**Hand-over after the visit to the appliance installers**

They deliver boilers, safes and vending machines into older blocks without lifts. Today four people carry each one. They want a battery-powered tracked stair-climbing load carrier that one person walks with and steers.

**Goods**
- 420 kg at most. The heaviest item has its centre of mass 200 mm from its back face and 400 mm above its base.
- Bases up to 450 mm wide and 600 mm deep.

**Buildings (fixed)**
- Steps up to 210 mm high, flights up to 37 degrees.
- Landings 1,500 x 1,500 mm, on which the machine must turn.
- Doorways 700 mm clear.

**Use**
- Climbs with full load at 4 m a minute or more, measured along the slope.
- Twenty fully loaded flights of 15 steps on one charge. The battery is changed without tools.
- The load must not drop or swing over when the machine comes over the top step.
- If power is lost on the stairs, it stays where it is.
- On level floors one person pushes it loaded, with no more than 250 N.
- Hand height adjustable by at least 300 mm. Operators will pull on the handle with up to 300 N.

**Transport and surroundings**
- Empty mass no more than 115 kg.
- No higher than 1,400 mm when stowed in the van.
- Rain between van and door, dusty stairwells: IP54.

**Business**
- 600 machines a year.
- Works cost up to 4,500 euros each. Tooling has to be paid back within two years, so the budget for it is small: 80,000 euros in all.

The customer mentioned twice that crews are afraid of the top step. Please treat that as the point that sells or sinks the machine.

The designer's answer:

## What a 37 degree flight asks

I measure y down the slope from the platform's hinge and z up from the track's lug tips. The operator stands uphill, at the handle end.

- Steps 210 high at 37° put their edges 210/sin 37° = 349 mm apart. The flat track run is 747 long (y = -33 to 714), so it always spans two edges.
- Budgeting 102 kg for the machine, 522 kg weighs 5,120 N: 3,080 N along the slope and 4,090 N square to it.

The lowest edge in contact may lie as high as y = 365, and the highest as low as 316. A plumb line between those two never rocks the machine.

## Keeping the plumb line between two edges

| Choice | Taken | Alternative | Why it loses |
|---|---|---|---|
| Platform | tilts 0 to 50° | fixed | the load's plumb line meets the track at y = 676 |
| Attitude on stairs | leans 10° to the mast | level | plumb line at 424; rocks on each edge |
| Top step | lowered wheels | none | the load swings through 37° |
| Track support | slide rails | rollers | edges press the track in between rollers |
| Sprocket | downhill end | nose | drive pull would run round the far wheel and the whole upper run |
| Frame | welded stock | castings | patterns and dies eat the tooling budget |

With the load against the lip and leaning 10°, the plumb line falls at y = 328. Tilt must reach 37 + 10 = 47°. By a rough sum of its pieces, the machine's own 102 kg hang at about y = 380, and both together at (420 x 328 + 102 x 380) / 522 = 338. The load's own line may so lie from (522 x 316 - 102 x 380) / 420 = 300 to (522 x 365 - 102 x 380) / 420 = 361.

A red strip on the rail shows the operator where the load's line belongs. From uphill the operator cannot see it past the track's nose, so it is read on the level floor at the same lean. There, the hinge being 141 up, the window lies at y = (300 - 141 x tan 37°) x cos 37° = 155 to (361 - 141 x tan 37°) x cos 37° = 203. The strip runs from 165 to 195, which leaves room for an error of 40 mm in the machine's centre; this is to be weighed. Gentler flights shift this window and are to be tested.

## Pulling 522 kg up the steps

The track's fabric face slides on nylon at a friction of 0.2 or less: 4,090 x 0.2 = 820 N. Total pull is 3,900 N, or 1,950 N a track. On the sprocket's 43.8 pitch radius that is 85 N m.

Each 300 W motor with a 200:1 reducer gives 110 N m continuously and 160 at peak, which is also the reducer's limit. At 18 rpm and 275 mm a turn, speed is 4.95 m/min. Two keys hold each aluminium sprocket: 160 N m / 15 mm / 2 = 5.3 kN on 126 mm², 42 MPa.

Reducer, motor and brake stack to 199 mm, so two sets fit across the 430 between the side plates. The spring-applied brakes give 2 N m each; holding asks 1,540 N x 0.0438 / 200 = 0.34.

The downhill sprocket pulls the lower run directly. On stairs the nose idler carries only slack tension, so M6 bolts can set it.

## Raising the platform

On a level floor the hardest case I allow is a full load at the middle of the level plate: 4,120 N x 0.387 m = 1,590 N m, plus about 90 for the platform. One central 12,000 N actuator on a 152 mm lever gives 1,820. The lever grows to 225 at full tilt. The platform has to rise as the machine pitches: left down on a 37° flight, the load against the lip would ask 4,120 x 0.455 = 1,875 N m and stall the actuator. At a friction of 0.2 the load would also slide off, with 4,120 x (sin 37° - 0.2 x cos 37°) = 1,820 N. A 3 m strap with a cam buckle ties it to the lower uprights, 635 above the plate and clear of the mast's locks and the battery's way out; on a lower load it slants down. Stowed, it is wound round the uprights. That pull asks 910 N x 0.654 m = 595 N m of each mast foot, and 595,000 / 1,860 mm³ = 320 MPa of the frame rail ahead of it, close to S355's 355, and the load's own weight on the rail and the deck's screw holes in it come on top: a wall thicker than its 2 mm is to be worked out, then feet, welds and rails are to be tested under that pull.

Each 20 mm hinge pin carries the platform 18.5 mm inboard of the side plate's middle: 5.8 kN x 18.5 / 785 mm³ = 137 MPa, against a yield strength of 305 in normalised C45. The pin also carries the roller that holds the upper track run down.

## Over the top edge

Two 100 mm wheels on a swinging arm meet the landing before the machine tips, then let it down. With the arm fully out they still touch with the edge at y = 370, beyond the 338 of load and machine together, and the 356 that the strip allows.

On a level floor the wheels take about 3,700 N on a 170 mm arm, 630 N m. The 8,000 N actuator gives 8,000 x 0.098 = 784. At the end of the swing it gives 510 against roughly 3,700 x 0.095 = 350, before friction. The platform must keep its lean while the arm works. The main board holds the lean from the first step on, by its pitch sensor and the tilt actuator's position sensor, and stops the tracks while it is more than 1° off: that shifts the plumb line by about 8 mm, of the 9 in hand with the load's line at the strip's end. This leaves next to nothing for an error in the machine's centre, so the strip's place is to be corrected once that is weighed. It must also stop them at the top edge, up or down, until the wheels bear; how it senses that edge is to be worked out.

The same wheels, with two castors under the front frame, carry the machine on level floors.

## A mast that stows

Upper uprights slide 400 mm inside the lower ones, in steps of 100, held by two spring pins. With 300 N on the handle, taken as standing straight up: 300 x 780 / 2 / 2,500 mm³ = 47 MPa. Toothed discs set the handle's angle. Two screws with knobs open the controller's clip by hand; its jaw is then screwed back to the controller, so that nothing is lost.

The 25.9 V, 17.5 Ah battery drops on to a docking plug and lifts out by its bow.

## Pieces, materials and processes at 600 a year

| Family | Material | Process | What it asks |
|---|---|---|---|
| Side plates, lugs, beams, subframe | S355 | laser, saw, weld | pin holes reamed or bored after welding |
| Joint pins, shafts | C45 | turned; joint pins hardened and ground | plain diameters |
| Covers | DC01 | laser, fold | open flanges |
| Load and front plates | 5052 | laser, fold | rims for stiffness |
| Sprockets, top rollers | 6061 | extruded, machined | constant section |
| Uprights, rungs, clip | 6063 | extruded, sawn | constant section |
| Handle brackets, sockets | A356 | investment-cast | teeth cast in |
| Slide rails | PA6 | milled strip | straight groove |
| Battery and controller shells | ABS | moulded | 2.5 walls, 2° draft |
| Track | rubber, steel cord, fabric | vulcanised | one closed mould |

Moulds go only where shape or sealing needs them. Motors, reducers, brakes, actuators, castors, support wheels, the load strap and cells are bought.

## Leads that cannot be swapped

Six power plugs on the control box have different key positions. The motors' cables run in clips over the cross beam and along the side plates. The coiled controller cable passes a clip on the lower rung, which keeps it clear of the cross tube between the track noses at full tilt.

Both tracks and both actuators together would draw 2 x 16 + 13 + 9 = 54 A against a 50 A fuse, so travel slows while an actuator runs. A braking resistor takes the energy of a loaded descent.

## Building and servicing it

1. Weld the actuators' lugs to loose beams and ream them; then weld the frame, reaming the support arm's pin holes before the track beams close them.
2. Fit rails, drives, wheels and slack tracks; close with the end plates.
3. Add harness, support arm, control box and drive shell.
4. Hinge the platform with its lower mast and load strap, fitting shims; pin the actuator.
5. Tension tracks; fit covers, plates, upper mast, controller and battery.

For a new track, the platform is propped, the tension bolts are backed off, and the covers, the hinge pin with its roller and the end plate come off; two screws hold the end plate. The control box comes off by its plugs and two nuts.

## Verdicts

| Target | Verdict |
|---|---|
| 420 kg, 37° | pull met: 85 N m against 110; steadiness to be tested: by a rough sum the plumb line of load and machine together is only 22 mm inside its window |
| 210 mm steps | to be tested: the nose axis is at 196, so lugs must climb the first riser, or the support wheels lift the nose first |
| Bases 450 x 600 | room met: 538 flat x 666; steadiness missed at 37° for an item with its centre mid-way along a 600 base and 400 up, where the brief's heaviest has it 200 from the back: even at the full 50° of tilt its line falls at y = 420, beyond the lowest edge's 365. Tilt must reach about 56°, or the buyer must say where deep items have their centres |
| Landing | room met on the tracks, mast in and platform just raised: 1,330 circle; at 10° lean the handle must be folded up; the 170 mm left over won't take the operator, so the controller comes off its bar by hand, to steer from the flight above, going up or down, and its cable's reach is to be tested; the force to skid round under full load is to be tested |
| 700 doorway | met: 614 |
| 4 m/min | met: 4.95 |
| 20 flights | to be tested: about 11 Wh each at 50% efficiency, 453 Wh on board |
| Battery without tools | met |
| Top step | missed until the main board can sense the top edge, which is to be worked out; then to be tested, with both track stops under full load; reach suffices, and so does the arm's force at floor contact and at the end of its swing |
| Power loss | met: 2 N m against 0.34, and the actuators' screws lock themselves |
| 250 N push | to be tested: about 150 N at 3% rolling resistance |
| Hand height | met: 400 |
| 300 N pull | uprights met, 47 MPa against the 170 at which 6063-T6 yields; handle discs to be tested |
| 115 kg | 102 by the mass budget; to be weighed |
| 1,400 stowed | met: about 1,230 |
| IP54 | to be tested; motors, brakes and battery dock are still specified without an IP rating, and need one |
| Cost, tooling | not costed; welded stock, extrusions and few moulds serve them, but pieces and tools are to be priced before release, against 4,500 and 80,000 euros and the two years' payback |

Weak spots: tilt has only some 8% in hand with the load at mid-plate, before friction in the pins, which is to be worked out and may call for a stronger actuator or a longer lever; and a taller load shifts the plumb line. The operator must trim the lean by the red strip before the first step, and the main board then holds it.

The model that follows has nothing yet that senses the top edge, and this holds up its release.

design.py (build123d, millimetres) builds the pieces and their assembly, and ends with product, the parts list, where each made piece names the folder of its shop programs. Its other words: bodies: what moves as one, the first standing still; joins: how the copies of a body hold; joints: a tree, each at 0 in the pose drawn; stops: copies that meet at the end of a range; loops: pins that close a linkage; couples: gears, screws, belts and cables; rolls: how it runs on the floor; rocks: how it rocks; springs: their two ends; cables: drawn only; order: each copy with the way it comes from, and how far; show: about six seconds of the product at work; along: threaded on before the wire is fixed; carries: the load of its use; yearly: how many are made in a year; spec: the ratings, loads, sizes and flows of such a product; drives: what moves each axis; tools: tool points with their payload. Part 1 of 5:

FILE: design.py
"""Tracked stair-climbing load carrier for 420 kg. x to the right, y forward from the platform's hinge, z up."""

import functools
import math

from build123d import *


TILT, TILT_MAX, HINGE_Z = 10, 50, 141
WIDTH, PAYLOAD_KG = 614, 420
LOAD_AT = (200, 400)  # the rated load's centre, ahead of the lip that it stands against and above the deck

# Track: lugs outside, a row of round drive teeth inside; teeth and sliding face are clad in fabric
TRACK_W, TRACK_T, LUG_H, LUG_TOP, LUG_FOOT, LUGS = 58, 7, 9, 16, 26, 44
TOOTH_R, TOOTH_W, TOOTH_PITCH, SPROCKET_TEETH = 7, 34, 25, 11
CORD, CORD_GAP = (25, 1.5), 2  # the steel cords as two bands, wide and thick; the rubber passes between all cords into the teeth
WHEEL_R, WHEEL_W, TOOTH_WAY = 42, 54, (35, 8)  # the way for the teeth: wide, deep
CHEEK_BORE, CHEEK_LEAD, CHEEK_SCREW_L = 42, 2, 55  # a cheek on each side of the sprocket guides the teeth
SPROCKET_HOLES = (28.5, 7, 30)  # on what radius, how wide, the first one's angle
TOP_ROLLER_W, POCKETS, POCKET = 57, 4, (25, 7, 0.7)  # the top roller's pockets for the lugs: wide, corner radius, room under a lug
WHEEL_Z = WHEEL_R + TRACK_T + LUG_H
DRIVE_Y, BEND_Y, NOSE_ANGLE, NOSE_L, TENSION_TRAVEL = 714, -33, 39, 219, 12

# Track frame
SIDE_X, PLATE_T, SIDE_R, SIDE_TOP, SIDE_NOSE_R, SIDE_HINGE_R = 215, 5, 40, 122, 46, 24
BEAM, BEAM_Y, NOSE_BEAM_U = (65, 35, 3), (14, 647), (47, 165)  # u runs up the nose from the bend wheel
TRACK_X = SIDE_X + PLATE_T + BEAM[0] / 2
OUT_X = SIDE_X + PLATE_T + BEAM[0]
RAIL_W, RAIL_T, RAIL_LEAD, RAIL_SCREWS, NOSE_RAIL_SCREWS = 64, 18, 3, (-285, -95, 95, 285), (-35, 35)
RAIL_TONGUE = 33  # the long rail runs on under the end block, up to the sprocket
RAIL_MOUTH = (44, 25)  # the way for the teeth flares at both ends of a rail: to how wide, over what length
BEAM_V = RAIL_T + BEAM[1] / 2 - WHEEL_R  # the beams' middle, just below the wheels' axes
MARK, MARK_Y = (30, 16, 0.3), 180  # read on the level floor
END_BLOCK, END_PLATE_T, END_PLATE_R, END_PLATE_L, END_SCREW_Z, END_COUNTERBORE = (20, 60), 15, 41, 89, 22, (15, 8.5)
DOWEL, DOWEL_IN, DOWEL_Z = (6, 20), 12, 9  # two of them hold the end plate's bearing in line with the inner one
NOSE_PLATE_R, NOSE_PLATE_U, TENSION_LUG, TENSION_LUG_U, TENSION_BLOCK, AXLE_L = 30, 139, (25, 16, 12), 168, 28, 598
TENSION_BOLT_L = 50  # the axle reaches the end of its slots before the head meets the lock nut
JACK_LUG_U, JACK_BOLT_L, AXLE_FLAT = 160, 70, (12, 1)  # a second tension bolt inside each side plate, and the axle's flat for it
TUBE_D, TUBE_WALL, TUBE_L, TUBE_DISC_T, TUBE_SCREW_V = 88.9, 2, 2 * SIDE_X, 5, 30
CROSS_BEAM, MID_BEAM_AT, FRONT_BEAM, FRONT_BEAM_AT = (50, 35, 5), (86, 82), (50, 30, 3), (563, 55)
STRAP, STRAP_Y = (40, 5), -83  # carries the control box
REST, REST_L, REST_Y, BUFFER_X, BUFFER = (40, 40, 3), 40, 500, 190, (25, 20)
AXLE_D, AXLE_LEAD, SPACER_L, LUG_T = 20, 0.6, 4.5, 8
BEARING = (25, 32, 47, 12)  # 6005, sealed, clearance C3: bore, inner ring, outside, width
SEAT_FIT, JOURNAL_FIT, BUSH_FIT = 0.02, 0.01, 0.04  # interference: turning outer rings (N7), keys (P9), dowels and sprocket; inner rings (k5); bushes (r6)
SLIP_FIT = 0.02  # clearance: standing outer rings (H7), spigots, dowels and the gearbox's bore
SIDE_PLAY, END_PLAY = 0.5, 0.6  # beside an eye between lugs that are welded on a spacer; along its pin
WELD_PLAY = 2  # along a pin or beside a hub, where raw tube and welding set the width
SHIM_D = 28  # DIN 988 shims, 20 x 28, are picked at assembly to leave the side play; each pack is drawn as one ring of its mean thickness
RIVET_NUTS = {4: (6, 7, 10.5, 4.5, 4.7), 5: (7, 8, 12.5, 5.5, 5.6)}  # hole, head, long, thread, bore of the neck
CABLE_CLIP_Y, CABLE_CLIP_Z, P_CLIP = (260, 420), 104, dict(d=8, w=12, t=0.8, liner=1.5, bend=1.5, screw=12.5, end=18.5)
BEAM_CLIP_AT = (150, 84)  # on the cross beam: they keep the motors' cables behind the support arm's lever
RESISTOR, RESISTOR_Y, RESISTOR_FOOT = (165, 60, 30), 315, (150, 1.5, 15)  # the braking resistor; its feet: holes apart, thick, long
RESISTOR_CLIP_AT = (172, 86)  # holds its cable to the side plate, above the support arm's hub
CIRCLIPS = {12: (11.5, 1, 1.8, 3.3, 3.3), 16: (15.2, 1, 2.2, 3.7, 3.3), 20: (19, 1.2, 2.6, 4, 3.6)}  # DIN 471: groove, thickness, width, lugs, gap

# Covers
SKIN, SKIN_R, COVER_TOP, COVER_HEM, COVER_INNER_HEM, COVER_Y = 1.5, 2, 133, 62, 118, (36, 728)
COVER_TABS, COVER_TAB_PITCH, COVER_SCREW_Z, COVER_INNER_Y, COVER_INNER_Z = (85, 576), 14, 53, (62, 600), 112
HOOD_TOP, HOOD_Y, HOOD_SLOPE, HOOD_DROP = 260, (-222, -185, 28), 24, 80  # the nose cover
HOOD_TAB_U, HOOD_TAB_V, HOOD_FOOT_Y, HOOD_INNER_SCREW = 110, -5, 42, (-75, 165)
SHELL_R, SHELL_T, SHELL_Y, SHELL_SCREW_X, SHELL_SCREW_Y = 44, 3, 575, 187, (600, 640)
SHELL_LIP = (16, 15)  # its lower edge is turned up toward the steps: long, degrees

# Track drive: motor 3600 rpm, gearbox 200:1
GEAR_RATIO, GEARBOX_R, GEARBOX_W, GEARBOX_SPAN, GEARBOX_BOLTS = 200, 38.5, 55, 96, ((-42, 31), (-42, -31), (-22, 33), (-22, -33))
MOTOR_D, MOTOR_L, MOTOR_FLANGE, MOTOR_FLANGE_T, MOTOR_BOLTS, MOTOR_PILOT, MOTOR_SHAFT, MOTOR_NOSE = 76, 112, 77, 8, 62, 50, 10, 14
BRAKE_D, BRAKE_L, BRAKE_PCD, BRAKE_DISC, BRAKE_PLATE, BRAKE_HUB = 76, 32, 66, 5.5, 4, (18, 14)
LAY_SHAFT, LAY_RATIO, TERMINAL_AT, TERMINAL_Z = 50, 5, (-30, 30), -70
HOUSING_D, HOUSING_SPIGOT, HOUSING_L, BEARING_LIP, LIP_D = 62, 56, 16, 2, 42
SHAFT_D, SEAT_D, COLLAR_D, STUB_L = 25, 30, (31, 34), 48  # journals and stub; under the sprocket; against an inner ring and against the sprocket
CENTRE_DEEP = 5  # the centre hole in the shaft's outer end
KEYS = {SEAT_D: (8, 7, 4, 50), SHAFT_D: (8, 7, 4, 40), MOTOR_SHAFT: (3, 3, 1.8, 10)}  # DIN 6885: wide, high, depth in the shaft, long
SHAFT_X = SIDE_X + PLATE_T - HOUSING_L + BEARING_LIP  # the inner bearing's inner face

# Actuators and support arm
FOOT_AT, ROD_AT, ARM_AT, LUG_R, KEEPER_AT = (205, 40), (560, 138), (175, 39), 18, (-17, 4)
REAMER_WAY = (22, 19)  # the reamer for the support arm's pins passes through the foot lugs: hole, radius of the metal round it
TILT_UNIT = dict(closed=368, pin=16, eye=32, rod=32, neck=32, gear=60, tube=50, motor=64, offset=68, can=155, nose=47, slot=0, gland=16)  # its lower end switch opens as the platform meets the buffers
ARM_UNIT = dict(closed=300, pin=12, eye=13, rod=24, neck=18, gear=40, tube=38, motor=54, offset=55, can=120, nose=60, slot=11, gland=0)
TILT_STROKE, ARM_STROKE = 190, 135
ARM_UNIT_X, ANCHOR_AT, ANCHOR_T, LEVER_L, LEVER_R, LEVER_ANGLE = 150, (533, 39), 5, 104, 11.5, 55
LEVER_BACK, LEVER_HOLLOW = (86, -6, 13), (85, 18, -12)  # along, across, radius: the lever hooks over the cross beam at the end of its swing
ARM_T, ARM_X, ARM_KNEE, ARM_END, ARM_HOLLOW, ARM_RANGE = 10, 173, (-100, -10), (-170, 12), (-120, 69, -60), (-6, 77)
ARM_HUB, ARM_RING, ARM_HUB_X, ARM_TUBE, ARM_LUG_X, ARM_PIN = 40, 5, (137.5, 209.5), (32, 3), 124, (19.92, 95.5)
BUSH = (20, 26, 20, 32, 3)  # bore, outside, long, flange, flange thickness
SUPPORT_WHEEL, SUPPORT_HUB, SUPPORT_AXLE = (100, 40), 45, 15

# Platform
FRAME, FRAME_X, FRAME_Z, FRAME_Y, FRAME_CROSS_Y = (30, 30, 2), 192, 141, (45, 720, 910), (374, 705, 810)
CROSS_MEMBER, PUSH_BEAM, PUSH_BEAM_Y, FRONT_TUBE_L = (30, 30, 3), (60, 30, 3), 615, 500
SPLICE, SPLICE_L, SPLICE_SCREWS, SPLICE_LEAD = (23, 25.6), 160, (25, 60), (2, 4)  # narrow, for the two frames' widths differ; its ends are bevelled: how deep, how long
DECK_T, DECK_R, DECK_W, DECK_L, DECK_RIM, LIP_H, LIP_R, FRONT_W = 4, 5, 556, 670, 19, 100, 45, 548
DECK_Z = FRAME_Z + FRAME[1] / 2
DECK_Y = FRAME_Y[1] - DECK_L
DECK_SCREW_Y, FRONT_SCREW_Y, FRONT_SCREW_X = (110, 350, 600), 830, 60
HINGE_LUG_X, HINGE_LUG_T, HINGE_LUG_R, HINGE_LUGS = 190, 6, 21, 3
CASTOR_X, CASTOR_Y, CASTOR_PAD = 128, 853, (100, 104, 10)
CASTOR = dict(d=100, w=46, high=133, plate=(100, 85, 3), holes=(80, 60), trail=36, hub=52, axle=10, t=3, race=70, race_h=10)

# Mast
MAST_Y, MAST_IN, POST, POST_WALL, POST_RIB, POST_Z = 23, 155, (29, 50), 2, 8, (157, 855)
SLIDER, SLIDER_X, SLIDER_Z, STUB, STUB_TOP = (18, 45, 2), 172.5, (303, 1127), (18, 45), 300
GLIDE_PROUD, GLIDE_PLUG, GLIDE_WALL = 0.3, 14, 2  # a nylon foot keeps each upper upright off the lower one's walls
FOOT_BOLT_Z, FOOT_SCREW_Z = (177, 205), 190
RUNG, RUNG_RIB, RUNG_Z, TOP_RUNG_Z = (45, 18, 2), 12, (295, 775), 989
CORNER, CORNER_T, CORNER_L, CORNER_SLOPE, CORNER_BOLTS, CORNER_PORT, CHEEK_T = (52, 43), 6.5, 30, (34, 28), (43, 35.5), (9, 9), 1.5
LOCK_Z, LOCK_STEP, MAST_TRAVEL, STOP_Z, STOP_Y, LOCK_TRAVEL = 741, 100, 400, 843, 10, 4.5
LOCK_PIN_D, LOCK_PIN_L, LOCK_STEM, LOCK_THREAD, LOCK_HEX, LOCK_OUT, LOCK_SPRING, NIPPLE = 8, 11, 5, (12, 7.5), 14, 12, (7.6, 0.7, 11), (8, 12)
LOCK_HOLE_D, LOCK_RELIEF, LOCK_GRIP, CORD_D = 8.5, 10.4, 5, 2
BATTERY_LIFT, LEVER_SET, HANDLE_RANGE = 110, 70, (-120, 79)
CAP_H, CAP_WALL, COLLAR_T, ACCESS_D = 27, 1.6, 3, 9.5
COLLAR_SCREW_Y, CRUSH = 9, (10, 1.5)  # sleeves keep the screws from crushing the upper uprights
COUPLING_AT, COUPLING_SCREW, COUPLING_INLET, COUPLING_L = (34, 222), (16, 228), 30, 52
MAIN_CABLE_D, TIE, TIE_Z = 10, (3.6, 1.2), 239
LOAD_STRAP, LOAD_STRAP_Z, STRAP_BUCKLE = (35, 5), 795, (120, 50, 16)  # its turns when stowed: wide, thick; the buckle: where across, long, high
GROMMET_X, GROMMET = -80, (14, 11, 17, 1.5)  # the battery's cable passes through the lower rung: hole, bore, flange, its thickness
COIL_CLIP_X, COIL_CLIP = -46, P_CLIP | dict(d=30, screw=24, end=30)  # leads the coiled cable into the battery's waist, clear of the cross tube at full tilt

# Handle
PIVOT_AT, HANDLE_ANGLE, HANDLE_L, HANDLE_X, HANDLE, HANDLE_R, HANDLE_START = (-35, 1047), 15, 190, 219, (25, 2), 40, 36
DISC_R, DISC_T, DISC_TEETH, DISC_TOOTH_H, DISC_TOOTH_IN, BRACKET_T, BRACKET_H, BRACKET_SCREWS = 33, 14, 12, 2.4, 22, 8, 100, (-42, 0, 42)
DISC_X = SLIDER_X + SLIDER[0] / 2 + DISC_T
SOCKET_D, SOCKET_NOSE, SOCKET_END, SOCKET_BOLTS = 35, 14, 98, (45, 65, 85)
SOCKET_DISC_T, SOCKET_LIP, DISC_BOSS, DISC_SEAT, DISC_PILOT = 9, 2.5, 28, 19, (40, 6)
DISC_GAP, DISC_LIFT = 2.7, 2.4  # the teeth meet on their flanks, clear of the roots, and are free when so far apart
HANDLE_SPRING, HANDLE_SPREAD = 1, 5.6  # each bend is so many degrees too open, so the sockets spring apart, and out of mesh, as the lever backs off
GRIP, BAR, BAR_SLEEVE, BAR_SPIGOT, TIE_ROD_L, STRETCH = (32, 250), (22, 2), 26, 3, 455, 0.6
BAR_NOTCH = 5  # a rib in each bracket lies in it, so the controller stays upright

# Battery: x across, y up, z to the rear from the seam
WALL, DRAFT = 2.5, 2
PACK, PACK_R, PACK_Z, PACK_FRONT, PACK_REAR, PACK_WAIST, PACK_EDGE = (260, 174), 14, 356, 21, 68, (61, 30), 5
PACK_SLOPE, PACK_COLUMN_X, PACK_WINDOW, PACK_BLEND = (42, 150), 95, (22, 19), 6
BOW_R, BOW_Y, BOW, TONGUE, TONGUE_Y = 56, 150, (15, 12), (6, 2.5), (45, 160)
SADDLE, SADDLE_STEP, SADDLE_FLARE, SADDLE_DIP = (144, 12), 2, 22, 90  # the bow's foot: wide and high, its step above the case, the radii of its ends and of its hollow
TONGUE_POINT, WINDOW_GASKET = (14, 0.8), (1, 0.8)  # long, thick at the tip; free, squeezed
PACK_SCREWS = ((-45, 11, 0, 23), (45, 11, 0, 23), (0, 163, 0, 23), (-118, 12, 32, 30), (118, 12, 32, 30), (-118, 162, 32, 16), (118, 162, 32, 16))  # place, where the bosses meet, depth of the hole
CELLS, CELL_Y, DOCK_D, DOCK_FLANGE = (175, 140, 40), 17, 21, (25, 1.2)  # 9 x 2 cells 18650 on a pitch of 19, two such banks end to end, with strips, holders and sleeve
RIB, RIB_H, RIB_ACROSS, RIB_UP = 1.5, 16, (25, 72), (42, 87, 132)  # the cells' cradle in the front shell
CELL_PAD, CELL_PAD_Y = (100, 25, 9), (50, 135)  # foam, squeezed between cells and rear shell
DOCK_PLUG_D, DOCK_DEPTH = 14, 12
FUSE_AT, FUSE, FUSE_L, FUSE_RIM, JACK_AT, JACK_D, JACK_SUNK = (-92, 46), (38, 16), 44, 1.2, (102, 45), 8, 1  # under the columns; neither stands below the seam
BMS, BMS_HOLES, BMS_Y, BMS_Z = (50, 96), (42, 88), 72, 55
BMS_WIRES, BMS_WIRE_HOLE = {"cells +": (-11, -40), "pack +": (0, -40), "cells -": (-11, 40), "pack -": (5, 40)}, 4.4  # for 6 mm2
BMS_PLUGS = {"balance": (20.5, -11.5), "jack": (-20.5, -4), "switch": (12.5, -37), "meter": (-20.5, -14)}
SHELF, GUIDE, GUIDE_TOP, GUIDE_H, GUIDE_Z, GUIDE_SCREWS, GUIDE_SLOT = (25, 18), (34, 114), (27, 84), 24, 460, (-28, 28), (6, 7)
GUIDE_SCREW_L, GUIDE_MOUTH = 18, (12, 22)  # the screw forms its thread in the guide; the slot widens upward: to how wide, over what length
BACK_BAR, BACK_BAR_Z, BACK_BAR_SCREWS = (330, 35, 3), 460, (-9, 9)

# Hand controller: y along it, z square to the key face, from the seam
PAD_X, PAD_PITCH, PAD_CRANK, PAD_CREASE, PAD_DEPTH, PAD_EDGE = -14, 26, 22, (85, 10), 58, 4
PAD_PLAN = ((36, 0, 14), (44.5, 158, 110), (27, 203, 18))  # half width, along, corner radius
PAD_REAR_LEAN, PAD_CHIN, STICK_AT, STICK_D, STICK_FLATS = 16, ((96, -32), (213, -7)), -38, 32, 30
PAD_SEAM, PAD_SEAM_REAR, KEY_PANEL, KEY_PANEL_DEEP = (6, 1, 0.5), 15, ((26, 116), (46, 203)), 0.4  # the seam round the face: from the edge, wide, deep; the sunk field of keys
PAD_CROSS_SEAM, KEY_DISH = 91, (1.4, 0.3)  # the seam between keys and joystick; each key's raised rim: wide, high
PAD_KEYS = ((0, 190, 24, 6), (0, 152, 14, 9), (-22, 146, 14, 9), (22, 146, 14, 9), (0, 136, 10, 6), (0, 124, 10, 6), (-18, 127, 13, 9), (18, 127, 13, 9), (-19, 105, 11, 10), (0, 107, 11, 10), (19, 105, 11, 10))
DISPLAY, DISPLAY_Y, KEY_WEB, KEY_RISE = (52, 16), 172, 1, 1.2
KEY_RIM, KEY_SQUEEZE = 1.6, (0.8, 0.2)  # the keypad seals: its rim is squeezed between board and shell, its web between display and shell
PAD_SCREWS, PAD_BOARD_SCREWS = ((-27, 19), (27, 19)), ((-31, 115), (31, 115), (-21, 189), (21, 189))
PAD_BUTTONS, BUTTON_D, PAD_BOARD_Y = ((1, 82), (-1, 84), (-1, 52)), 12, 95
PAD_SOCKET_D, PAD_SOCKET_FLANGE, PAD_PANEL = 16, (20, 3), 3  # the cable's M12 socket, and the flat wall that it sits in
PAD_PLUGS, PAD_PLUG_Y = (0, 13.5, 23, -11.5, -19), 100  # for cable, joystick and the three buttons
HORN_AT, HORN_HOLES = (14, 137), (6, 4, 2)  # under the board; sound holes: how many, on what radius, how wide
CLIP_AT, CLIP, CLIP_GAP, CLIP_SCREW_Y, CLIP_MOUNTS, CLIP_TAIL = (-37, -78), (52, 46), 1.5, 19.5, ((-14, 19), (14, 19), (-14, -19), (14, -19)), (-60, -72)
KNOB_D = 18  # on the clip's screws
THUMB_PAD, THUMB_BEVEL = (13, 6, 4), 6  # the pad on the jaw's tail: how far it stands out, falls, and is thick; its ends are bevelled

# Control box
BOX, BOX_AT, BOX_T, LID_RIM, LID_GAP, LID_SCREWS, LID_SCREW_DROP = (244, 113, 52), (23, -93, 130), 2, 22, 2.7, (-32, 32), 13
BOX_END_T, GASKET_T = 10, 4  # the lid squeezes the foam to its gap
SOCKETS, SOCKET_Z, BOX_BOLTS, STUD_L = (-98, -65, -32, 1, 34, 67, 98), 21, (-70, 70), 16  # controller, left motor, tilt, support arm, right motor, battery, braking resistor
BATTERY_SOCKET = SOCKETS[5]
CODINGS, CODING_KEYS = dict(zip("ABCDEF", range(55, 306, 50))), (3, 1.8, 1.2)  # each power socket's second key, in degrees from its first, so a plug fits only its own; the keys' widths and height
POWER_D, POWER_OUT, POWER_TAIL, POWER_ELBOW = 20, 12, 12, (20, 26)  # the power sockets, and their angled plugs' outlets
MAIN_BOARD, MAIN_BOARD_Y, MAIN_HOLES, TERMINAL_Y, STANDOFF_L, BOARD_T = (216, 92), -5, (104, 84), 26, 8, 1.6
MOTOR_LEADS, BATTERY_LEADS = (3.6, 7.2, 3), (4.5, 14, 4.4)  # soldered into the main board: thick, apart, hole
CHOPPER_AT = (-99, -26)  # where the braking resistor's leads meet the main board
SIGNAL_X, SIGNAL_Y = -16.5, 36  # the signal plugs stand between the sockets' leads

CLEARANCE = {3: 3.4, 4: 4.5, 5: 5.5, 6: 6.6, 8: 9, 10: 11}
PITCH = {3: 0.5, 4: 0.7, 5: 0.8, 6: 1, 8: 1.25, 10: 1.5, 12: 1}  # M12 is fine
LOW, HIGH = (Align.CENTER, Align.CENTER, Align.MIN), (Align.CENTER, Align.CENTER, Align.MAX)
X, Y, Z = Vector(1, 0, 0), Vector(0, 1, 0), Vector(0, 0, 1)
SIDES = (1, -1)


# ---------------------------------------------------------------- drawing aids


def polar(r, degrees, about=(0, 0)):
    return about[0] + r * math.cos(math.radians(degrees)), about[1] + r * math.sin(math.radians(degrees))


def up_nose(u, v):
    """The (y, z) of a point u up the nose from the bend wheel and v above that line."""
    return polar(v, 90 - NOSE_ANGLE, polar(u, 180 - NOSE_ANGLE, (BEND_Y, WHEEL_Z)))


def at(x, y, z, way=Z, flat=None):
    """A place whose z axis points that way."""
    return Location(Plane((x, y, z), x_dir=flat, z_dir=way))


def headings(wheels):
    """The direction, in degrees, in which a band leaves each of the wheels (x, y, r) for the next."""
    return [math.degrees(math.atan2(b[1] - a[1], b[0] - a[0]) + math.asin((a[2] - b[2]) / math.dist(a[:2], b[:2]))) for a, b in zip(wheels, (*wheels[1:], wheels[0]))]


def band(*wheels):
    """The outline that a band takes, anticlockwise round wheels (x, y, r): r = 0 is a sharp corner, a negative r a hollow one."""
    leave, edges = headings(wheels), []
    for k, (*centre, r) in enumerate(wheels):
        *ahead, r_ahead = wheels[(k + 1) % len(wheels)]
        turn = (leave[k] - leave[k - 1]) % 360 - 360 * (r < 0)
        if r:
            edges.append(Edge.make_three_point_arc(*(polar(r, leave[k] - 90 - turn * part, centre) for part in (1, 0.5, 0))))
        edges.append(Edge.make_line(polar(r, leave[k] - 90, centre), polar(r_ahead, leave[k] - 90, ahead)))
    return Face(Wire(edges))


def grown(wheels, by):
    return band(*[(x, y, r + by) for x, y, r in wheels])


def turned(*profile):
    """A round body about z from its half section, (radius, z) by (radius, z)."""
    with BuildPart() as body:
        with BuildSketch(Plane.XZ):
            Polygon(*profile, align=None)
        revolve(axis=Axis.Z)
    return body.part


def drill(d, depth, *places):
    """Plain holes, each down from its place."""
    with Locations(*places):
        Cylinder(d / 2, depth, align=HIGH, mode=Mode.SUBTRACT)


def tap(d, depth, *places):
    """Blind threads, with the core hole three pitches deeper."""
    core, floor = (d - PITCH[d]) / 2, depth + 3 * PITCH[d]
    cutter = turned((0, 0), (0, -floor - 0.6 * core), (core, -floor), (core, -depth), (d / 2, -depth), (d / 2, 0))
    with Locations(*places):
        add(cutter, mode=Mode.SUBTRACT)


def dowel_hole(d, depth, *places):
    """Blind reamed holes, ending in the drill's point."""
    r = d / 2
    cutter = turned((0, 0), (0, -depth - 0.6 * r), (r, -depth), (r, 0))
    with Locations(*places):
        add(cutter, mode=Mode.SUBTRACT)


def sink(d, depth, *places):
    """Clearance holes, countersunk for ISO 10642 heads."""
    head, hole = 1.12 * d, CLEARANCE[d] / 2
    cutter = turned((0, 0), (0, -depth), (hole, -depth), (hole, hole - head), (head, 0))
    with Locations(*places):
        add(cutter, mode=Mode.SUBTRACT)


def rivet_hole(d, depth, *places):
    """Holes for rivet nuts, countersunk so that the heads lie flush."""
    hole, head = (size / 2 for size in RIVET_NUTS[d][:2])
    cutter = turned((0, 0), (0, -depth), (hole, -depth), (hole, hole - head), (head, 0))
    with Locations(*places):
        add(cutter, mode=Mode.SUBTRACT)


def hexagon(flats, foot, height, mode=Mode.ADD):
    with BuildSketch(Plane.XY.offset(foot)) as outline:
        RegularPolygon(flats / 2, 6, major_radius=False)
    extrude(outline.sketch, height, mode=mode)


def box_tube(section, length):
    """Stock hollow section (wide, high, wall), its middle at the origin."""
    w, h, wall = section
    with BuildPart() as tube:
        with BuildSketch():
            RectangleRounded(w, h, wall + 1)
            RectangleRounded(w - 2 * wall, h - 2 * wall, 1, mode=Mode.SUBTRACT)
        extrude(amount=length / 2, both=True)
    return tube.part


def sleeve(outside, inside, length):
    with BuildPart() as tube:
        Cylinder(outside / 2, length, align=LOW)
        Hole(inside / 2)
    return tube.part


def fold(place, length, r, t):
    """A square bend along y, from a sheet that lies under the place down to a wall at +x."""
    with BuildPart() as bend:
        with BuildSketch(Plane(place * Pos(0, 0, -r - t) * Rot(90, 0, 0))):
            Circle(r + t)
            Circle(r, mode=Mode.SUBTRACT)
            Rectangle(r + t, r + t, align=(Align.MIN, Align.MIN), mode=Mode.INTERSECT)
        extrude(amount=length / 2, both=True)
    return bend.part


def span(ends):
    return ends[1] - ends[0]


def middle(ends):
    return (ends[0] + ends[1]) / 2


IDLER = up_nose(NOSE_L, 0)
LEVER_END = polar(LEVER_L, LEVER_ANGLE)
BEND_PLATE = ((BEND_Y, WHEEL_Z, 36), (24, 26, 4), (0, HINGE_Z, 18), (*up_nose(78, -18), 6))
NOSE_PLATE = ((*up_nose(NOSE_L + 4, 0), NOSE_PLATE_R), (*up_nose(NOSE_PLATE_U, -21), 3), (*up_nose(NOSE_PLATE_U, NOSE_PLATE_R - 3), 3))
CABLE_CLIP_SCREWS = [(y, z - P_CLIP["screw"]) for y, z in (*[(y, CABLE_CLIP_Z) for y in CABLE_CLIP_Y], RESISTOR_CLIP_AT)]
RESISTOR_SCREWS = [(RESISTOR_Y + s * RESISTOR_FOOT[0] / 2, WHEEL_Z + BEAM_V) for s in SIDES]
BEAM_TOP = MID_BEAM_AT[1] + CROSS_BEAM[1] / 2
PITCH_R = SPROCKET_TEETH * TOOTH_PITCH / (2 * math.pi)  # where the track's cords lie on the sprocket
FACING_T = PITCH_R - CORD[1] / 2 - WHEEL_R  # the cords are wound on the fabric
TOP_ROLLER_R = POCKETS * TOOTH_PITCH / math.pi - (WHEEL_Z - PITCH_R)  # where the lugs' tips pass the top roller


# ---------------------------------------------------------------- track frame (plates are drawn in side view: x is the machine's y)


def make_side_plate():
    with BuildPart() as plate:
        with BuildSketch():
            add(band((BEND_Y, WHEEL_Z, SIDE_R), (DRIVE_Y, WHEEL_Z, SIDE_R), (BEAM_Y[1] - 20, SIDE_TOP - 20, 20), (37, SIDE_TOP + 12, -12), (0, HINGE_Z, SIDE_HINGE_R), (*IDLER, SIDE_NOSE_R)))
            with Locations(IDLER):
                SlotCenterToCenter(TENSION_TRAVEL, AXLE_D + 0.2, rotation=-NOSE_ANGLE, mode=Mode.SUBTRACT)
        extrude(amount=PLATE_T)
        holes = {
            AXLE_D: [(0, HINGE_Z), (BEND_Y, WHEEL_Z), ARM_AT],
            HOUSING_SPIGOT: [(DRIVE_Y, WHEEL_Z)],
            CLEARANCE[5]: [up_nose(NOSE_L, s * TUBE_SCREW_V) for s in SIDES],
            5: [*CABLE_CLIP_SCREWS, *RESISTOR_SCREWS, *[(DRIVE_Y + y, WHEEL_Z + z) for y, z in GEARBOX_BOLTS]],
            4: [HOOD_INNER_SCREW, *[(y, COVER_INNER_Z) for y in COVER_INNER_Y]],
        }
        for d, spots in holes.items():
            drill(d, PLATE_T, *[(*spot, PLATE_T) for spot in spots])
    return plate.part


def make_bend_plate():
    with BuildPart() as plate:
        extrude(band(*BEND_PLATE), PLATE_T)
        drill(AXLE_D, PLATE_T, (0, HINGE_Z, PLATE_T), (BEND_Y, WHEEL_Z, PLATE_T))
    return plate.part


def make_nose_plate():
    with BuildPart() as plate:
        with BuildSketch():
            add(band(*NOSE_PLATE))
            with Locations(IDLER):
                SlotCenterToCenter(TENSION_TRAVEL, AXLE_D + 0.2, rotation=-NOSE_ANGLE, mode=Mode.SUBTRACT)
        extrude(amount=PLATE_T)
    return plate.part


def beam(length, rail_screws, cover_screws, cover_height):
    """A track's beam, holed for rivet nuts: from below for its rail, and on either side for a cover."""
    with BuildPart() as tube:
        add(box_tube(BEAM, length))
        rivet_hole(5, BEAM[2], *[at(0, -BEAM[1] / 2, z, -Y) for z in rail_screws])
        rivet_hole(4, BEAM[2], *[at(s * BEAM[0] / 2, cover_height, z, s * X) for z in cover_screws for s in SIDES])
    return tube.part


COVER_SCREW_Y = [y + s * COVER_TAB_PITCH / 2 for y in COVER_TABS for s in SIDES]
HOOD_SCREW_U = [HOOD_TAB_U + s * COVER_TAB_PITCH / 2 for s in SIDES]


def make_track_beam():
    return beam(span(BEAM_Y), RAIL_SCREWS, [middle(BEAM_Y) - y for y in (HOOD_FOOT_Y, *COVER_SCREW_Y)], COVER_SCREW_Z - WHEEL_Z - BEAM_V)


def make_nose_beam():
    return beam(span(NOSE_BEAM_U), NOSE_RAIL_SCREWS, [u - middle(NOSE_BEAM_U) for u in HOOD_SCREW_U], HOOD_TAB_V - BEAM_V)


def make_end_block():
    with BuildPart() as block:
        Box(*END_BLOCK, BEAM[0], align=HIGH)
        tap(8, 16, *[(0, s * END_SCREW_Z, 0) for s in SIDES])
        dowel_hole(DOWEL[0] - SEAT_FIT, DOWEL_IN + 1, *[(0, s * DOWEL_Z, 0) for s in SIDES])
    return block.part


def make_tension_lug():
    with BuildPart() as lug:
        Box(*TENSION_LUG, align=LOW)
        Hole(6 / 2)
    return lug.part


def make_cross_beam():
    with BuildPart() as tube:
        add(box_tube(CROSS_BEAM, 2 * SIDE_X))
        drill(5, CROSS_BEAM[2], *[at(BEAM_CLIP_AT[1] - P_CLIP["screw"] - MID_BEAM_AT[0], CROSS_BEAM[1] / 2, s * BEAM_CLIP_AT[0], Y) for s in SIDES])
    return tube.part


def make_front_beam():
    return box_tube(FRONT_BEAM, 2 * SIDE_X)


def make_box_strap():
    with BuildPart() as strap:
        Box(2 * SIDE_X, *STRAP, align=HIGH)
        drill(CLEARANCE[5], STRAP[1], *[(BOX_AT[0] + x, BOX_AT[1] - STRAP_Y, 0) for x in BOX_BOLTS])
    return strap.part


def make_rest():
    with BuildPart() as rest:
        add(box_tube(REST, REST_L))
        drill(CLEARANCE[6], REST[2], at(0, REST[1] / 2, SIDE_X - REST_L / 2 - BUFFER_X, Y))
    return rest.part


def beam_lug(pin_at, pin_d, *belly):
    """Reaches from under the middle cross beam to a pin."""
    y, z = MID_BEAM_AT[0] + CROSS_BEAM[0] / 2 - pin_at[0], MID_BEAM_AT[1] - CROSS_BEAM[1] / 2 - pin_at[1]
    with BuildPart() as lug:
        extrude(band((0, 0, LUG_R), (y, z + CROSS_BEAM[1] - 2, 0), (y, z, 0), (y - 20, z, 0), (y - 17, z - 4, 2), *belly), LUG_T)
        Hole(pin_d / 2)
    return lug.part


def make_foot_lug():
    way = (ARM_AT[0] - FOOT_AT[0], ARM_AT[1] - FOOT_AT[1])
    with BuildPart() as lug:
        add(beam_lug(FOOT_AT, TILT_UNIT["pin"], (*way, REAMER_WAY[1])))
        drill(REAMER_WAY[0], LUG_T, (*way, LUG_T))
    return lug.part


def make_arm_lug():
    with BuildPart() as lug:
        add(beam_lug(ARM_AT, AXLE_D))
        drill(6, LUG_T, (*KEEPER_AT, LUG_T))
    return lug.part


def make_anchor_lug():
    reach = FRONT_BEAM_AT[0] - FRONT_BEAM[1] / 2 - ANCHOR_AT[0]
    with BuildPart() as lug:
        extrude(band((0, 0, 13), (reach, -5, 0), (reach, 26, 0)), ANCHOR_T)
        Hole(ARM_UNIT["pin"] / 2)
    return lug.part


# ---------------------------------------------------------------- running gear


def track_wheels(r):
    """The four wheels, as the layer of the track sees them that lies r from the sprocket's axis."""
    return (DRIVE_Y, WHEEL_Z, r), (0, HINGE_Z, r - WHEEL_Z - TOP_ROLLER_R), (*IDLER, r), (BEND_Y, WHEEL_Z, r)


def track_stations(count):
    """Places at even steps along the cords, from the sprocket's lowest groove; their y axes point into the loop."""
    wheels, runs = track_wheels(PITCH_R), []
    leave = headings(wheels)
    for k, (*centre, r) in enumerate(wheels):
        *ahead, r_ahead = wheels[(k + 1) % len(wheels)]
        turn = (leave[k] - leave[k - 1]) % 360 - 360 * (r < 0)
        runs.append((centre, r, leave[k - 1], math.radians(turn) * r, math.dist(polar(r, leave[k] - 90, centre), polar(r_ahead, leave[k] - 90, ahead))))
    step, places, s = sum(arc + line for *_, arc, line in runs) / count, [], SPROCKET_TEETH * 0.75 % 1 * TOOTH_PITCH
    for centre, r, enter, arc, line in runs:
        while s < arc + line and len(places) < count:
            heading = enter + math.degrees(min(s, arc) / r)
            places.append(Pos(*polar(max(s - arc, 0), heading, polar(r, heading - 90, centre))) * Rot(0, 0, heading))
            s += step
        s -= arc + line
    return places


def make_track_cord():
    with BuildPart() as cord:
        with BuildSketch():
            add(band(*track_wheels(PITCH_R + CORD[1] / 2)))
            add(band(*track_wheels(PITCH_R - CORD[1] / 2)), mode=Mode.SUBTRACT)
        extrude(amount=CORD[0] / 2, both=True)
    return cord.part


CORD_PLACES = [Pos(0, 0, s * (CORD[0] + CORD_GAP) / 2) for s in SIDES]


def track_teeth(r):
    with BuildSketch() as teeth:
        with Locations(*[p * Pos(0, PITCH_R - WHEEL_R) for p in track_stations(2 * LUGS)]):
            Circle(r)
    return teeth.sketch


def make_track_facing():
    """The fabric slides on the rails, and carries the teeth's load into the cords."""
    with BuildPart() as facing:
        with BuildSketch():
            add(band(*track_wheels(WHEEL_R + FACING_T)))
            add(band(*track_wheels(WHEEL_R)), mode=Mode.SUBTRACT)
        extrude(amount=TRACK_W / 2, both=True)
        with BuildSketch():
            add(track_teeth(TOOTH_R))
            add(band(*track_wheels(WHEEL_R + FACING_T / 2)), mode=Mode.INTERSECT)
        extrude(amount=TOOTH_W / 2, both=True)
        extrude(track_teeth(TOOTH_R - FACING_T), TOOTH_W / 2, both=True, mode=Mode.SUBTRACT)
    return facing.part


def make_track():
    """Its teeth are of a hard stock, 90 Shore A. It is cured round, on a drum, and drawn as it lies on the wheels"""
    back, tip = PITCH_R - WHEEL_R - TRACK_T, PITCH_R - WHEEL_Z
    with BuildPart() as track:
        with BuildSketch():
            add(band(*track_wheels(WHEEL_R + TRACK_T)))
            with Locations(*track_stations(LUGS)):
                Polygon((-LUG_TOP / 2, tip), (LUG_TOP / 2, tip), (LUG_FOOT / 2, back + 3), (-LUG_FOOT / 2, back + 3), align=None)
            add(band(*track_wheels(WHEEL_Z)), mode=Mode.INTERSECT)
            add(band(*track_wheels(WHEEL_R + FACING_T)), mode=Mode.SUBTRACT)
        extrude(amount=TRACK_W / 2, both=True)
        extrude(track_teeth(TOOTH_R - FACING_T), TOOTH_W / 2, both=True)
        with Locations(*CORD_PLACES):
            add(make_track_cord(), mode=Mode.SUBTRACT)
    return track.part


RAIL_REBATE = RAIL_T - WHEEL_R + END_BLOCK[1] / 2  # the end block stands so far below the beam


def tooth_way(length, over=0):
    """The groove of a rail in plan, with a flared mouth at each end, drawn on so far beyond them."""
    half, (wide, long) = TOOTH_WAY[0] / 2, RAIL_MOUTH
    mouth = [(length / 2 - long, -half), (length / 2 + over, -half - (wide / 2 - half) * (1 + over / long))]
    mouth += [(x, -y) for x, y in reversed(mouth)]
    with BuildSketch() as plan:
        Polygon(*mouth, *[(-x, -y) for x, y in mouth], align=None)
    return plan.sketch


def rail(length, screws, tongue=0):
    """The track slides on the two lands, and its teeth run between them."""
    with BuildPart() as strip:
        with Locations((tongue / 2, 0, 0)):
            Box(length + tongue, RAIL_W, RAIL_T, align=HIGH)
            chamfer(strip.edges().filter_by(Axis.Y).group_by(Axis.Z)[-1], RAIL_LEAD)
        extrude(tooth_way(length + tongue).moved(Pos(tongue / 2, 0)), -TOOTH_WAY[1], mode=Mode.SUBTRACT)
        if tongue:
            with Locations(((length + tongue) / 2, 0, -RAIL_T)):
                Box(tongue + 2 * SIDE_PLAY, RAIL_W, RAIL_REBATE, align=LOW, mode=Mode.SUBTRACT)
        sink(5, RAIL_T, *[(x, 0, -TOOTH_WAY[1]) for x in screws])
    return strip.part


def make_slide_rail():
    return rail(span(BEAM_Y), RAIL_SCREWS, RAIL_TONGUE)


def make_nose_rail():
    return rail(span(NOSE_BEAM_U), NOSE_RAIL_SCREWS)


def make_balance_strip():
    with BuildPart() as strip:
        Box(*MARK, align=LOW)
    return strip.part


CHEEK_W = (WHEEL_W - TOOTH_WAY[0]) / 2
CHEEK_SCREWS = [polar(s * SPROCKET_HOLES[0], SPROCKET_HOLES[2]) for s in SIDES]


def sprocket_section():
    with BuildSketch() as section:
        Circle(WHEEL_R)
        with PolarLocations(WHEEL_R, SPROCKET_TEETH, start_angle=180):
            Circle(TOOTH_R + 0.4, mode=Mode.SUBTRACT)
        fillet(section.vertices(), 1.5)
        with Locations(*CHEEK_SCREWS, *[(x, -y) for x, y in CHEEK_SCREWS]):
            Circle(SPROCKET_HOLES[1] / 2, mode=Mode.SUBTRACT)
    return section.sketch


def keyway(d, length):
    """Cuts a hub's keyway, toward +x."""
    w, h, t, _ = KEYS[d]
    Box(d / 2 + h - t + 0.3, w, length, align=(Align.MIN, Align.CENTER, Align.MIN), mode=Mode.SUBTRACT)


def sprocket_blank():
    """With a spigot for a cheek at each end."""
    half = [(SEAT_D / 2, 0), (CHEEK_BORE / 2 - 0.05, 0), (CHEEK_BORE / 2 - 0.05, CHEEK_W), (WHEEL_R + 1, CHEEK_W)]
    return turned(*half, *[(r, WHEEL_W - z) for r, z in reversed(half)])


def make_sprocket():
    with BuildPart() as sprocket:
        extrude(sprocket_section(), WHEEL_W)
        add(sprocket_blank(), mode=Mode.INTERSECT)
        with PolarLocations(0, 2):
            keyway(SEAT_D, WHEEL_W)
    return sprocket.part


def cheek_ring():
    bore = CHEEK_BORE / 2
    return turned((bore + 0.7, 0), (WHEEL_R - CHEEK_LEAD, 0), (WHEEL_R, CHEEK_LEAD), (WHEEL_R, CHEEK_W), (bore, CHEEK_W), (bore, 0.7))


def make_sprocket_cheek():
    """The track's edges lie on the two cheeks, and its teeth run between them. Each takes two screws' heads, and the threads of the other's two."""
    with BuildPart() as cheek:
        add(cheek_ring())
        sink(6, CHEEK_W, *[(x, y, CHEEK_W) for x, y in CHEEK_SCREWS])
        drill(6, CHEEK_W, *[(x, -y, CHEEK_W) for x, y in CHEEK_SCREWS])
    return cheek.part


SPROCKET_ON = TRACK_X - WHEEL_W / 2 - SHAFT_X  # along the drive shaft, from the inner bearing
SHAFT_END = OUT_X + END_PLATE_T - BEARING_LIP - SHAFT_X
KEY_SEATS = ((SEAT_D, SPROCKET_ON + WHEEL_W / 2 - 0.5, 0), (SEAT_D, SPROCKET_ON + WHEEL_W / 2 - 0.5, 180), (SHAFT_D, -STUB_L / 2, 0))  # diameter, along the shaft, round it


def key_place(d, z, turn):
    return Rot(0, 0, turn) * at(d / 2 - KEYS[d][2], 0, z, X, Z)


def make_drive_shaft():
    stub, r, seat, (ring, collar) = (SHAFT_D - SLIP_FIT) / 2, (SHAFT_D + JOURNAL_FIT) / 2, (SEAT_D + SEAT_FIT) / 2, (d / 2 for d in COLLAR_D)
    wide, step = BEARING[3], SPROCKET_ON + WHEEL_W - 0.5
    centre = (CENTRE_DEEP * math.tan(math.radians(30)), SHAFT_END), (0, SHAFT_END - CENTRE_DEEP)
    with BuildPart() as shaft:
        add(turned((0, -STUB_L), (stub - 1, -STUB_L), (stub, 1 - STUB_L), (stub, -1), (r, 0), (r, wide), (ring, wide), (collar, wide + 1.5), (collar, SPROCKET_ON),
                   (seat, SPROCKET_ON), (seat, step - 0.5), (seat - 0.5, step), (r, step), (r, SHAFT_END - 1), (r - 1, SHAFT_END), *centre))
        for d, z, turn in KEY_SEATS:
            with BuildSketch(Plane(key_place(d, z, turn))):
                SlotOverall(KEYS[d][3], KEYS[d][0] - SEAT_FIT)
            extrude(amount=d / 2, mode=Mode.SUBTRACT)
    return shaft.part


def make_sprocket_spacer():
    bore, (ring, collar), end = SHAFT_D / 2 + 0.1, (d / 2 for d in COLLAR_D), SHAFT_END - BEARING[3] - SPROCKET_ON - WHEEL_W
    return turned((bore, 0), (collar, 0), (collar, end - 1.5), (ring, end), (bore, end))


DRIVE_SEAT = BEARING[2] + SLIP_FIT  # the drive's outer rings stand still under their load, and slide in by hand


def make_bearing_housing():
    seat, spigot, step = DRIVE_SEAT / 2, (HOUSING_SPIGOT - SLIP_FIT) / 2, HOUSING_L - PLATE_T
    return turned((LIP_D / 2, 0), (HOUSING_D / 2 - 0.5, 0), (HOUSING_D / 2, 0.5), (HOUSING_D / 2, step), (spigot, step), (spigot, HOUSING_L - 0.5), (spigot - 0.5, HOUSING_L),
                  (seat + 0.5, HOUSING_L), (seat, HOUSING_L - 0.5), (seat, BEARING_LIP), (LIP_D / 2, BEARING_LIP))


END_SCREWS, END_DOWELS = ([(BEAM_Y[1] + END_BLOCK[0] / 2 - DRIVE_Y, s * z) for s in SIDES] for z in (END_SCREW_Z, DOWEL_Z))
END_SEAT = END_PLATE_T - BEARING_LIP + SIDE_PLAY  # deeper than the outer bearing sits, so that this one floats
END_DOWEL_DEPTH = DOWEL[1] - DOWEL_IN + 1.5


def end_plate_outline():
    with BuildSketch() as outline:
        Circle(END_PLATE_R)
        Rectangle(END_PLATE_L, 2 * END_PLATE_R, align=(Align.MAX, Align.CENTER))
        fillet(outline.vertices().group_by(Axis.X)[0], 6)
    return outline.sketch


def make_end_plate():
    with BuildPart() as plate:
        extrude(end_plate_outline(), END_PLATE_T)
        Hole(LIP_D / 2)
        Cylinder(DRIVE_SEAT / 2, END_SEAT, align=LOW, mode=Mode.SUBTRACT)
        with Locations(*[(x, y, END_PLATE_T) for x, y in END_SCREWS]):
            CounterBoreHole(CLEARANCE[8] / 2, END_COUNTERBORE[0] / 2, END_COUNTERBORE[1])
        dowel_hole(DOWEL[0] + SLIP_FIT, END_DOWEL_DEPTH, *[at(x, y, 0, -Z) for x, y in END_DOWELS])
    return plate.part


def make_track_wheel():
    """With a bearing seat in each end."""
    seat, wide, end = (BEARING[2] - SEAT_FIT) / 2, BEARING[3], WHEEL_W / 2
    half = [(seat - 2, end - wide), (seat, end - wide), (seat, end - 0.5), (seat + 0.5, end), (WHEEL_R - 1, end), (WHEEL_R, end - 1)]
    with BuildPart() as wheel:
        add(turned(*half, *[(x, -z) for x, z in reversed(half)]))
        with Locations((0, 0, -TOOTH_WAY[0] / 2)):
            add(sleeve(2 * WHEEL_R + 2, 2 * (WHEEL_R - TOOTH_WAY[1]), TOOTH_WAY[0]), mode=Mode.SUBTRACT)
    return wheel.part


def make_wheel_sleeve():
    """Pressed into a track wheel's bearing: it takes the pin, and its flange spaces the wheel from the frame."""
    bore, r, flange, end = AXLE_D / 2 + 0.025, (SHAFT_D + JOURNAL_FIT) / 2, SEAT_D / 2, -BEARING[3]
    return turned((bore + 0.7, end), (r - 0.5, end), (r, end + 0.5), (r, 0), (flange, 0), (flange, SPACER_L), (bore + 1, SPACER_L), (bore, SPACER_L - 1), (bore, end + 0.7))


def top_roller_section():
    """Its lobes carry the track's back between the lugs, so the track's path stays the same."""
    wide, corner, room = POCKET
    with BuildSketch() as section:
        Circle(TOP_ROLLER_R + LUG_H)
        with PolarLocations(TOP_ROLLER_R - room, POCKETS):
            RectangleRounded(wide, wide, corner, align=(Align.MIN, Align.CENTER), mode=Mode.SUBTRACT)
        fillet([v for v in section.vertices() if v.center().length > TOP_ROLLER_R + LUG_H - 0.1], 0.8)
    return section.sketch


def make_top_roller():
    with BuildPart() as roller:
        extrude(top_roller_section(), TOP_ROLLER_W / 2, both=True)
        Hole(BUSH[1] / 2)
        chamfer([e for e in roller.edges().filter_by(GeomType.CIRCLE) if abs(e.radius - BUSH[1] / 2) < 0.01], 0.5)
    return roller.part


HINGE_OUT = HINGE_LUG_X + HINGE_LUGS * HINGE_LUG_T
HINGE_SHIM = SIDE_X - HINGE_OUT - BUSH[4] - SIDE_PLAY


def make_shim_pack(t):
    return sleeve(SHIM_D, AXLE_D + 0.1, t)


def pin(d, grip):
    """Headed, with a groove for a DIN 471 circlip under the grip."""
    groove, t, *_ = CIRCLIPS[d]
    r, head, end = d / 2 - 0.02, d / 2 + 2.5, -grip - t - 2.1
    return turned((0, end), (r - 0.5, end), (r, end + 0.5), (r, -grip - t - 0.1), (groove / 2, -grip - t - 0.1), (groove / 2, -grip), (r, -grip), (r, 0), (head, 0), (head, 2.5), (head - 0.5, 3), (0, 3))


TILT_LUG_X, ANCHOR_X = (unit["eye"] / 2 + SIDE_PLAY for unit in (TILT_UNIT, ARM_UNIT))  # the lugs' inner faces, from the actuator's middle
STACKS = {"Roller pin": OUT_X + PLATE_T - SIDE_X, "Hinge pin": OUT_X + PLATE_T - HINGE_LUG_X, "Tilt pin": 2 * (TILT_LUG_X + LUG_T), "Support pin": 2 * (ANCHOR_X + ANCHOR_T)}
PLAYS = {"Roller pin": WELD_PLAY, "Hinge pin": WELD_PLAY + SIDE_PLAY, "Tilt pin": END_PLAY, "Support pin": END_PLAY}  # shims fill the hinge pin's
GRIPS = {piece: stack + PLAYS[piece] for piece, stack in STACKS.items()}


def make_roller_pin():
    return pin(AXLE_D, GRIPS["Roller pin"])


def make_hinge_pin():
    return pin(AXLE_D, GRIPS["Hinge pin"])


def make_tilt_pin():
    return pin(TILT_UNIT["pin"], GRIPS["Tilt pin"])

def make_support_pin():
    return pin(ARM_UNIT["pin"], GRIPS["Support pin"])


JACK_X = SIDE_X - TENSION_LUG[0] / 2  # the inner tension bolts: with the outer ones they hold the axle on both sides of each idler
AXLE_R = AXLE_D / 2 - 0.025


def make_idler_axle():
    with BuildPart() as axle:
        Cylinder(AXLE_R, AXLE_L)
        chamfer(axle.edges().filter_by(GeomType.CIRCLE), AXLE_LEAD)
        tap(8, 16, *[at(0, 0, s * AXLE_L / 2, s * Z) for s in SIDES])
        with Locations(*[at(AXLE_D / 2 - AXLE_FLAT[1], 0, s * JACK_X, X, Z) for s in SIDES]):
            Box(AXLE_FLAT[0], AXLE_D, AXLE_D, align=LOW, mode=Mode.SUBTRACT)
    return axle.part


TENSION_BLOCK_L = WIDTH / 2 - OUT_X - PLATE_T - 0.5
TENSION_SEAT = TENSION_BLOCK_L - (WIDTH - AXLE_L) / 2


def make_tension_block():
    with BuildPart() as block:
        Box(TENSION_BLOCK, TENSION_BLOCK, TENSION_BLOCK_L, align=LOW)
        Cylinder(AXLE_D / 2 + 0.125, TENSION_SEAT, align=LOW, mode=Mode.SUBTRACT)
        sink(8, TENSION_BLOCK_L, (0, 0, TENSION_BLOCK_L))
    return block.part


def make_cross_tube():
    with BuildPart() as tube:
        add(sleeve(TUBE_D, TUBE_D - 2 * TUBE_WALL, TUBE_L))
        drill(8, 2 * TUBE_WALL, *[at(TUBE_D / 2, 0, SIDE_X + s * JACK_X, X) for s in SIDES])  # for the inner tension bolts
    return tube.part


def make_tube_disc():
    with BuildPart() as disc:
        add(sleeve(TUBE_D - 2 * TUBE_WALL - 0.4, AXLE_D + TENSION_TRAVEL + 2, TUBE_DISC_T))
        drill(5, TUBE_DISC_T, *[(s * TUBE_SCREW_V, 0, TUBE_DISC_T) for s in SIDES])
    return disc.part


# ---------------------------------------------------------------- covers (x from the track's middle; side 1 is the right one)

COVER_HALF = BEAM[0] / 2 + SKIN  # out to the outer wall's face
COVER_IN = SIDE_X - SKIN - TRACK_X  # the inner wall's face
SKIN_BEND = SKIN + SKIN_R


def cover_channel(place, length):
    """The two long bends of a cover and the top between them."""
    outer, inner = COVER_HALF - SKIN_BEND, COVER_IN + SKIN_BEND
    with BuildPart() as top:
        with Locations(place * Pos((outer + inner) / 2, 0, 0)):
            Box(outer - inner, length, SKIN, align=HIGH)
        add(fold(place * Pos(outer, 0, 0), length, SKIN_R, SKIN))
        add(fold(place * Pos(inner, 0, 0) * Rot(0, 0, 180), length, SKIN_R, SKIN))
    return top.part


def track_cover(side):
    (rear, front), eave, notch = COVER_Y, COVER_TOP - SKIN_BEND, (DRIVE_Y - END_PLATE_L - 2, WHEEL_Z + END_PLATE_R + 3)
    with BuildPart() as cover:
        add(cover_channel(Pos(0, middle(COVER_Y), COVER_TOP), span(COVER_Y)))
        with BuildSketch(Plane.YZ.offset(COVER_HALF - SKIN)):
            Polygon((rear, eave), (rear + 20, COVER_HEM), (notch[0], COVER_HEM), notch, (front - 20, notch[1]), (front, eave), align=None)
            with Locations(*[(y, COVER_HEM) for y in COVER_TABS]):
                RectangleRounded(2 * COVER_TAB_PITCH, 2 * (COVER_HEM - COVER_SCREW_Z + 7), 4)
        extrude(amount=SKIN)
        with BuildSketch(Plane.YZ.offset(COVER_IN)):
            Polygon((rear, eave), (rear + 7, COVER_INNER_HEM), (front - 15, COVER_INNER_HEM), (front, eave), align=None)
            with Locations(*[(y, COVER_INNER_HEM) for y in COVER_INNER_Y]):
                RectangleRounded(16, 2 * (COVER_INNER_HEM - COVER_INNER_Z + 7), 4)
        extrude(amount=SKIN)
        drill(CLEARANCE[4], SKIN, *[at(COVER_HALF, y, COVER_SCREW_Z, X) for y in COVER_SCREW_Y], *[at(COVER_IN, y, COVER_INNER_Z, -X) for y in COVER_INNER_Y])
        if side < 0:
            mirror(about=Plane.YZ, mode=Mode.REPLACE)
    return cover.part


def make_right_track_cover():
    return track_cover(1)


def make_left_track_cover():
    return track_cover(-1)


def nose_cover(side):
    """A sloping channel, with a level visor over the idler and an apron that closes its front."""
    rear, ridge, front = HOOD_Y
    slope_l = (front - ridge) / math.cos(math.radians(HOOD_SLOPE))
    top = (ridge, HOOD_TOP - SKIN_BEND)  # the axes of the two cross bends
    low = polar(slope_l - 3, -HOOD_SLOPE, top)
    apron = polar(24, -HOOD_DROP, low)
    outside, inside = (polar(r, 90 - HOOD_DROP, apron) for r in (SKIN_BEND, SKIN_R))
    eaves = [(rear, HOOD_TOP), (ridge - SKIN_BEND / math.tan(math.radians(HOOD_SLOPE)), HOOD_TOP), polar(SKIN_BEND, -HOOD_SLOPE, low), outside]
    with BuildPart() as cover:
        with BuildSketch(Plane.YZ.offset(COVER_IN + SKIN_BEND)):
            add(band((rear, HOOD_TOP, 0), (rear, HOOD_TOP - SKIN, 0), (*top, -SKIN_R), (*low, -SKIN_R), (*inside, 0), (*outside, 0), (*low, SKIN_BEND), (*top, SKIN_BEND)))
        extrude(amount=COVER_HALF - COVER_IN - 2 * SKIN_BEND)
        add(cover_channel(Pos(0, *top) * Rot(-HOOD_SLOPE, 0, 0) * Pos(0, (slope_l - 3) / 2, SKIN_BEND), slope_l - 9))
        with BuildSketch(Plane.YZ.offset(COVER_HALF - SKIN)):
            Polygon(*reversed([*eaves, (HOOD_FOOT_Y + 12, COVER_SCREW_Z - 7), (20, COVER_SCREW_Z - 7), up_nose(0, 4), up_nose(NOSE_L, 4), (rear + 10, HOOD_TOP - 28)]), align=None)
            with Locations(up_nose(HOOD_TAB_U, 4)):
                RectangleRounded(2 * COVER_TAB_PITCH, 2 * (11 - HOOD_TAB_V), 4, rotation=-NOSE_ANGLE)
            add([grown(BEND_PLATE, 2), grown(NOSE_PLATE, 2)], mode=Mode.SUBTRACT)
        extrude(amount=SKIN)
        with BuildSketch(Plane.YZ.offset(COVER_IN)):
            Polygon(*reversed([*eaves, (-40, outside[1]), (-100, outside[1] + 8), IDLER, (rear + 6, HOOD_TOP - 24)]), align=None)
            with Locations(IDLER):
                Circle(TUBE_D / 2 + 2, mode=Mode.SUBTRACT)
            with Locations(Pos(0, HINGE_Z) * Rot(0, 0, 90 - NOSE_ANGLE) * Pos(-15, 0)):
                SlotCenterToCenter(30, SHIM_D + 6, mode=Mode.SUBTRACT)
        extrude(amount=SKIN)
        drill(CLEARANCE[4], SKIN, at(COVER_HALF, HOOD_FOOT_Y, COVER_SCREW_Z, X), at(COVER_IN, *HOOD_INNER_SCREW, -X), *[at(COVER_HALF, *up_nose(u, HOOD_TAB_V), X) for u in HOOD_SCREW_U])
        if side < 0:
            mirror(about=Plane.YZ, mode=Mode.REPLACE)
    return cover.part


def make_right_nose_cover():
    return nose_cover(1)


def make_left_nose_cover():
    return nose_cover(-1)


SHELL_Z = WHEEL_Z - GEARBOX_R - SHELL_T + SHELL_R  # it lies close under the gearboxes


def make_drive_shell():
    rear, inner, (long, angle) = SHELL_Y - DRIVE_Y, SHELL_R - SHELL_T, SHELL_LIP
    knee = (rear + 3, SHELL_T - inner)
    ends = [polar(r, 270 - angle, polar(long, 180 - angle, knee)) for r in (SHELL_T, 2 * SHELL_T)]
    with BuildPart() as shell:
        with BuildSketch(Plane.YZ):
            add(band((rear, SHELL_R, 0), (rear, inner, 0), (0, 0, -inner), (*knee, -SHELL_T), *[(*end, 0) for end in ends], (*knee, 2 * SHELL_T), (0, 0, SHELL_R)))
        extrude(amount=SIDE_X - 0.5, both=True)
        sink(4, SHELL_T, *[at(s * SHELL_SCREW_X, y - DRIVE_Y, -SHELL_R, -Z) for s in SIDES for y in SHELL_SCREW_Y])  # no head stands out to catch a step
    return shell.part
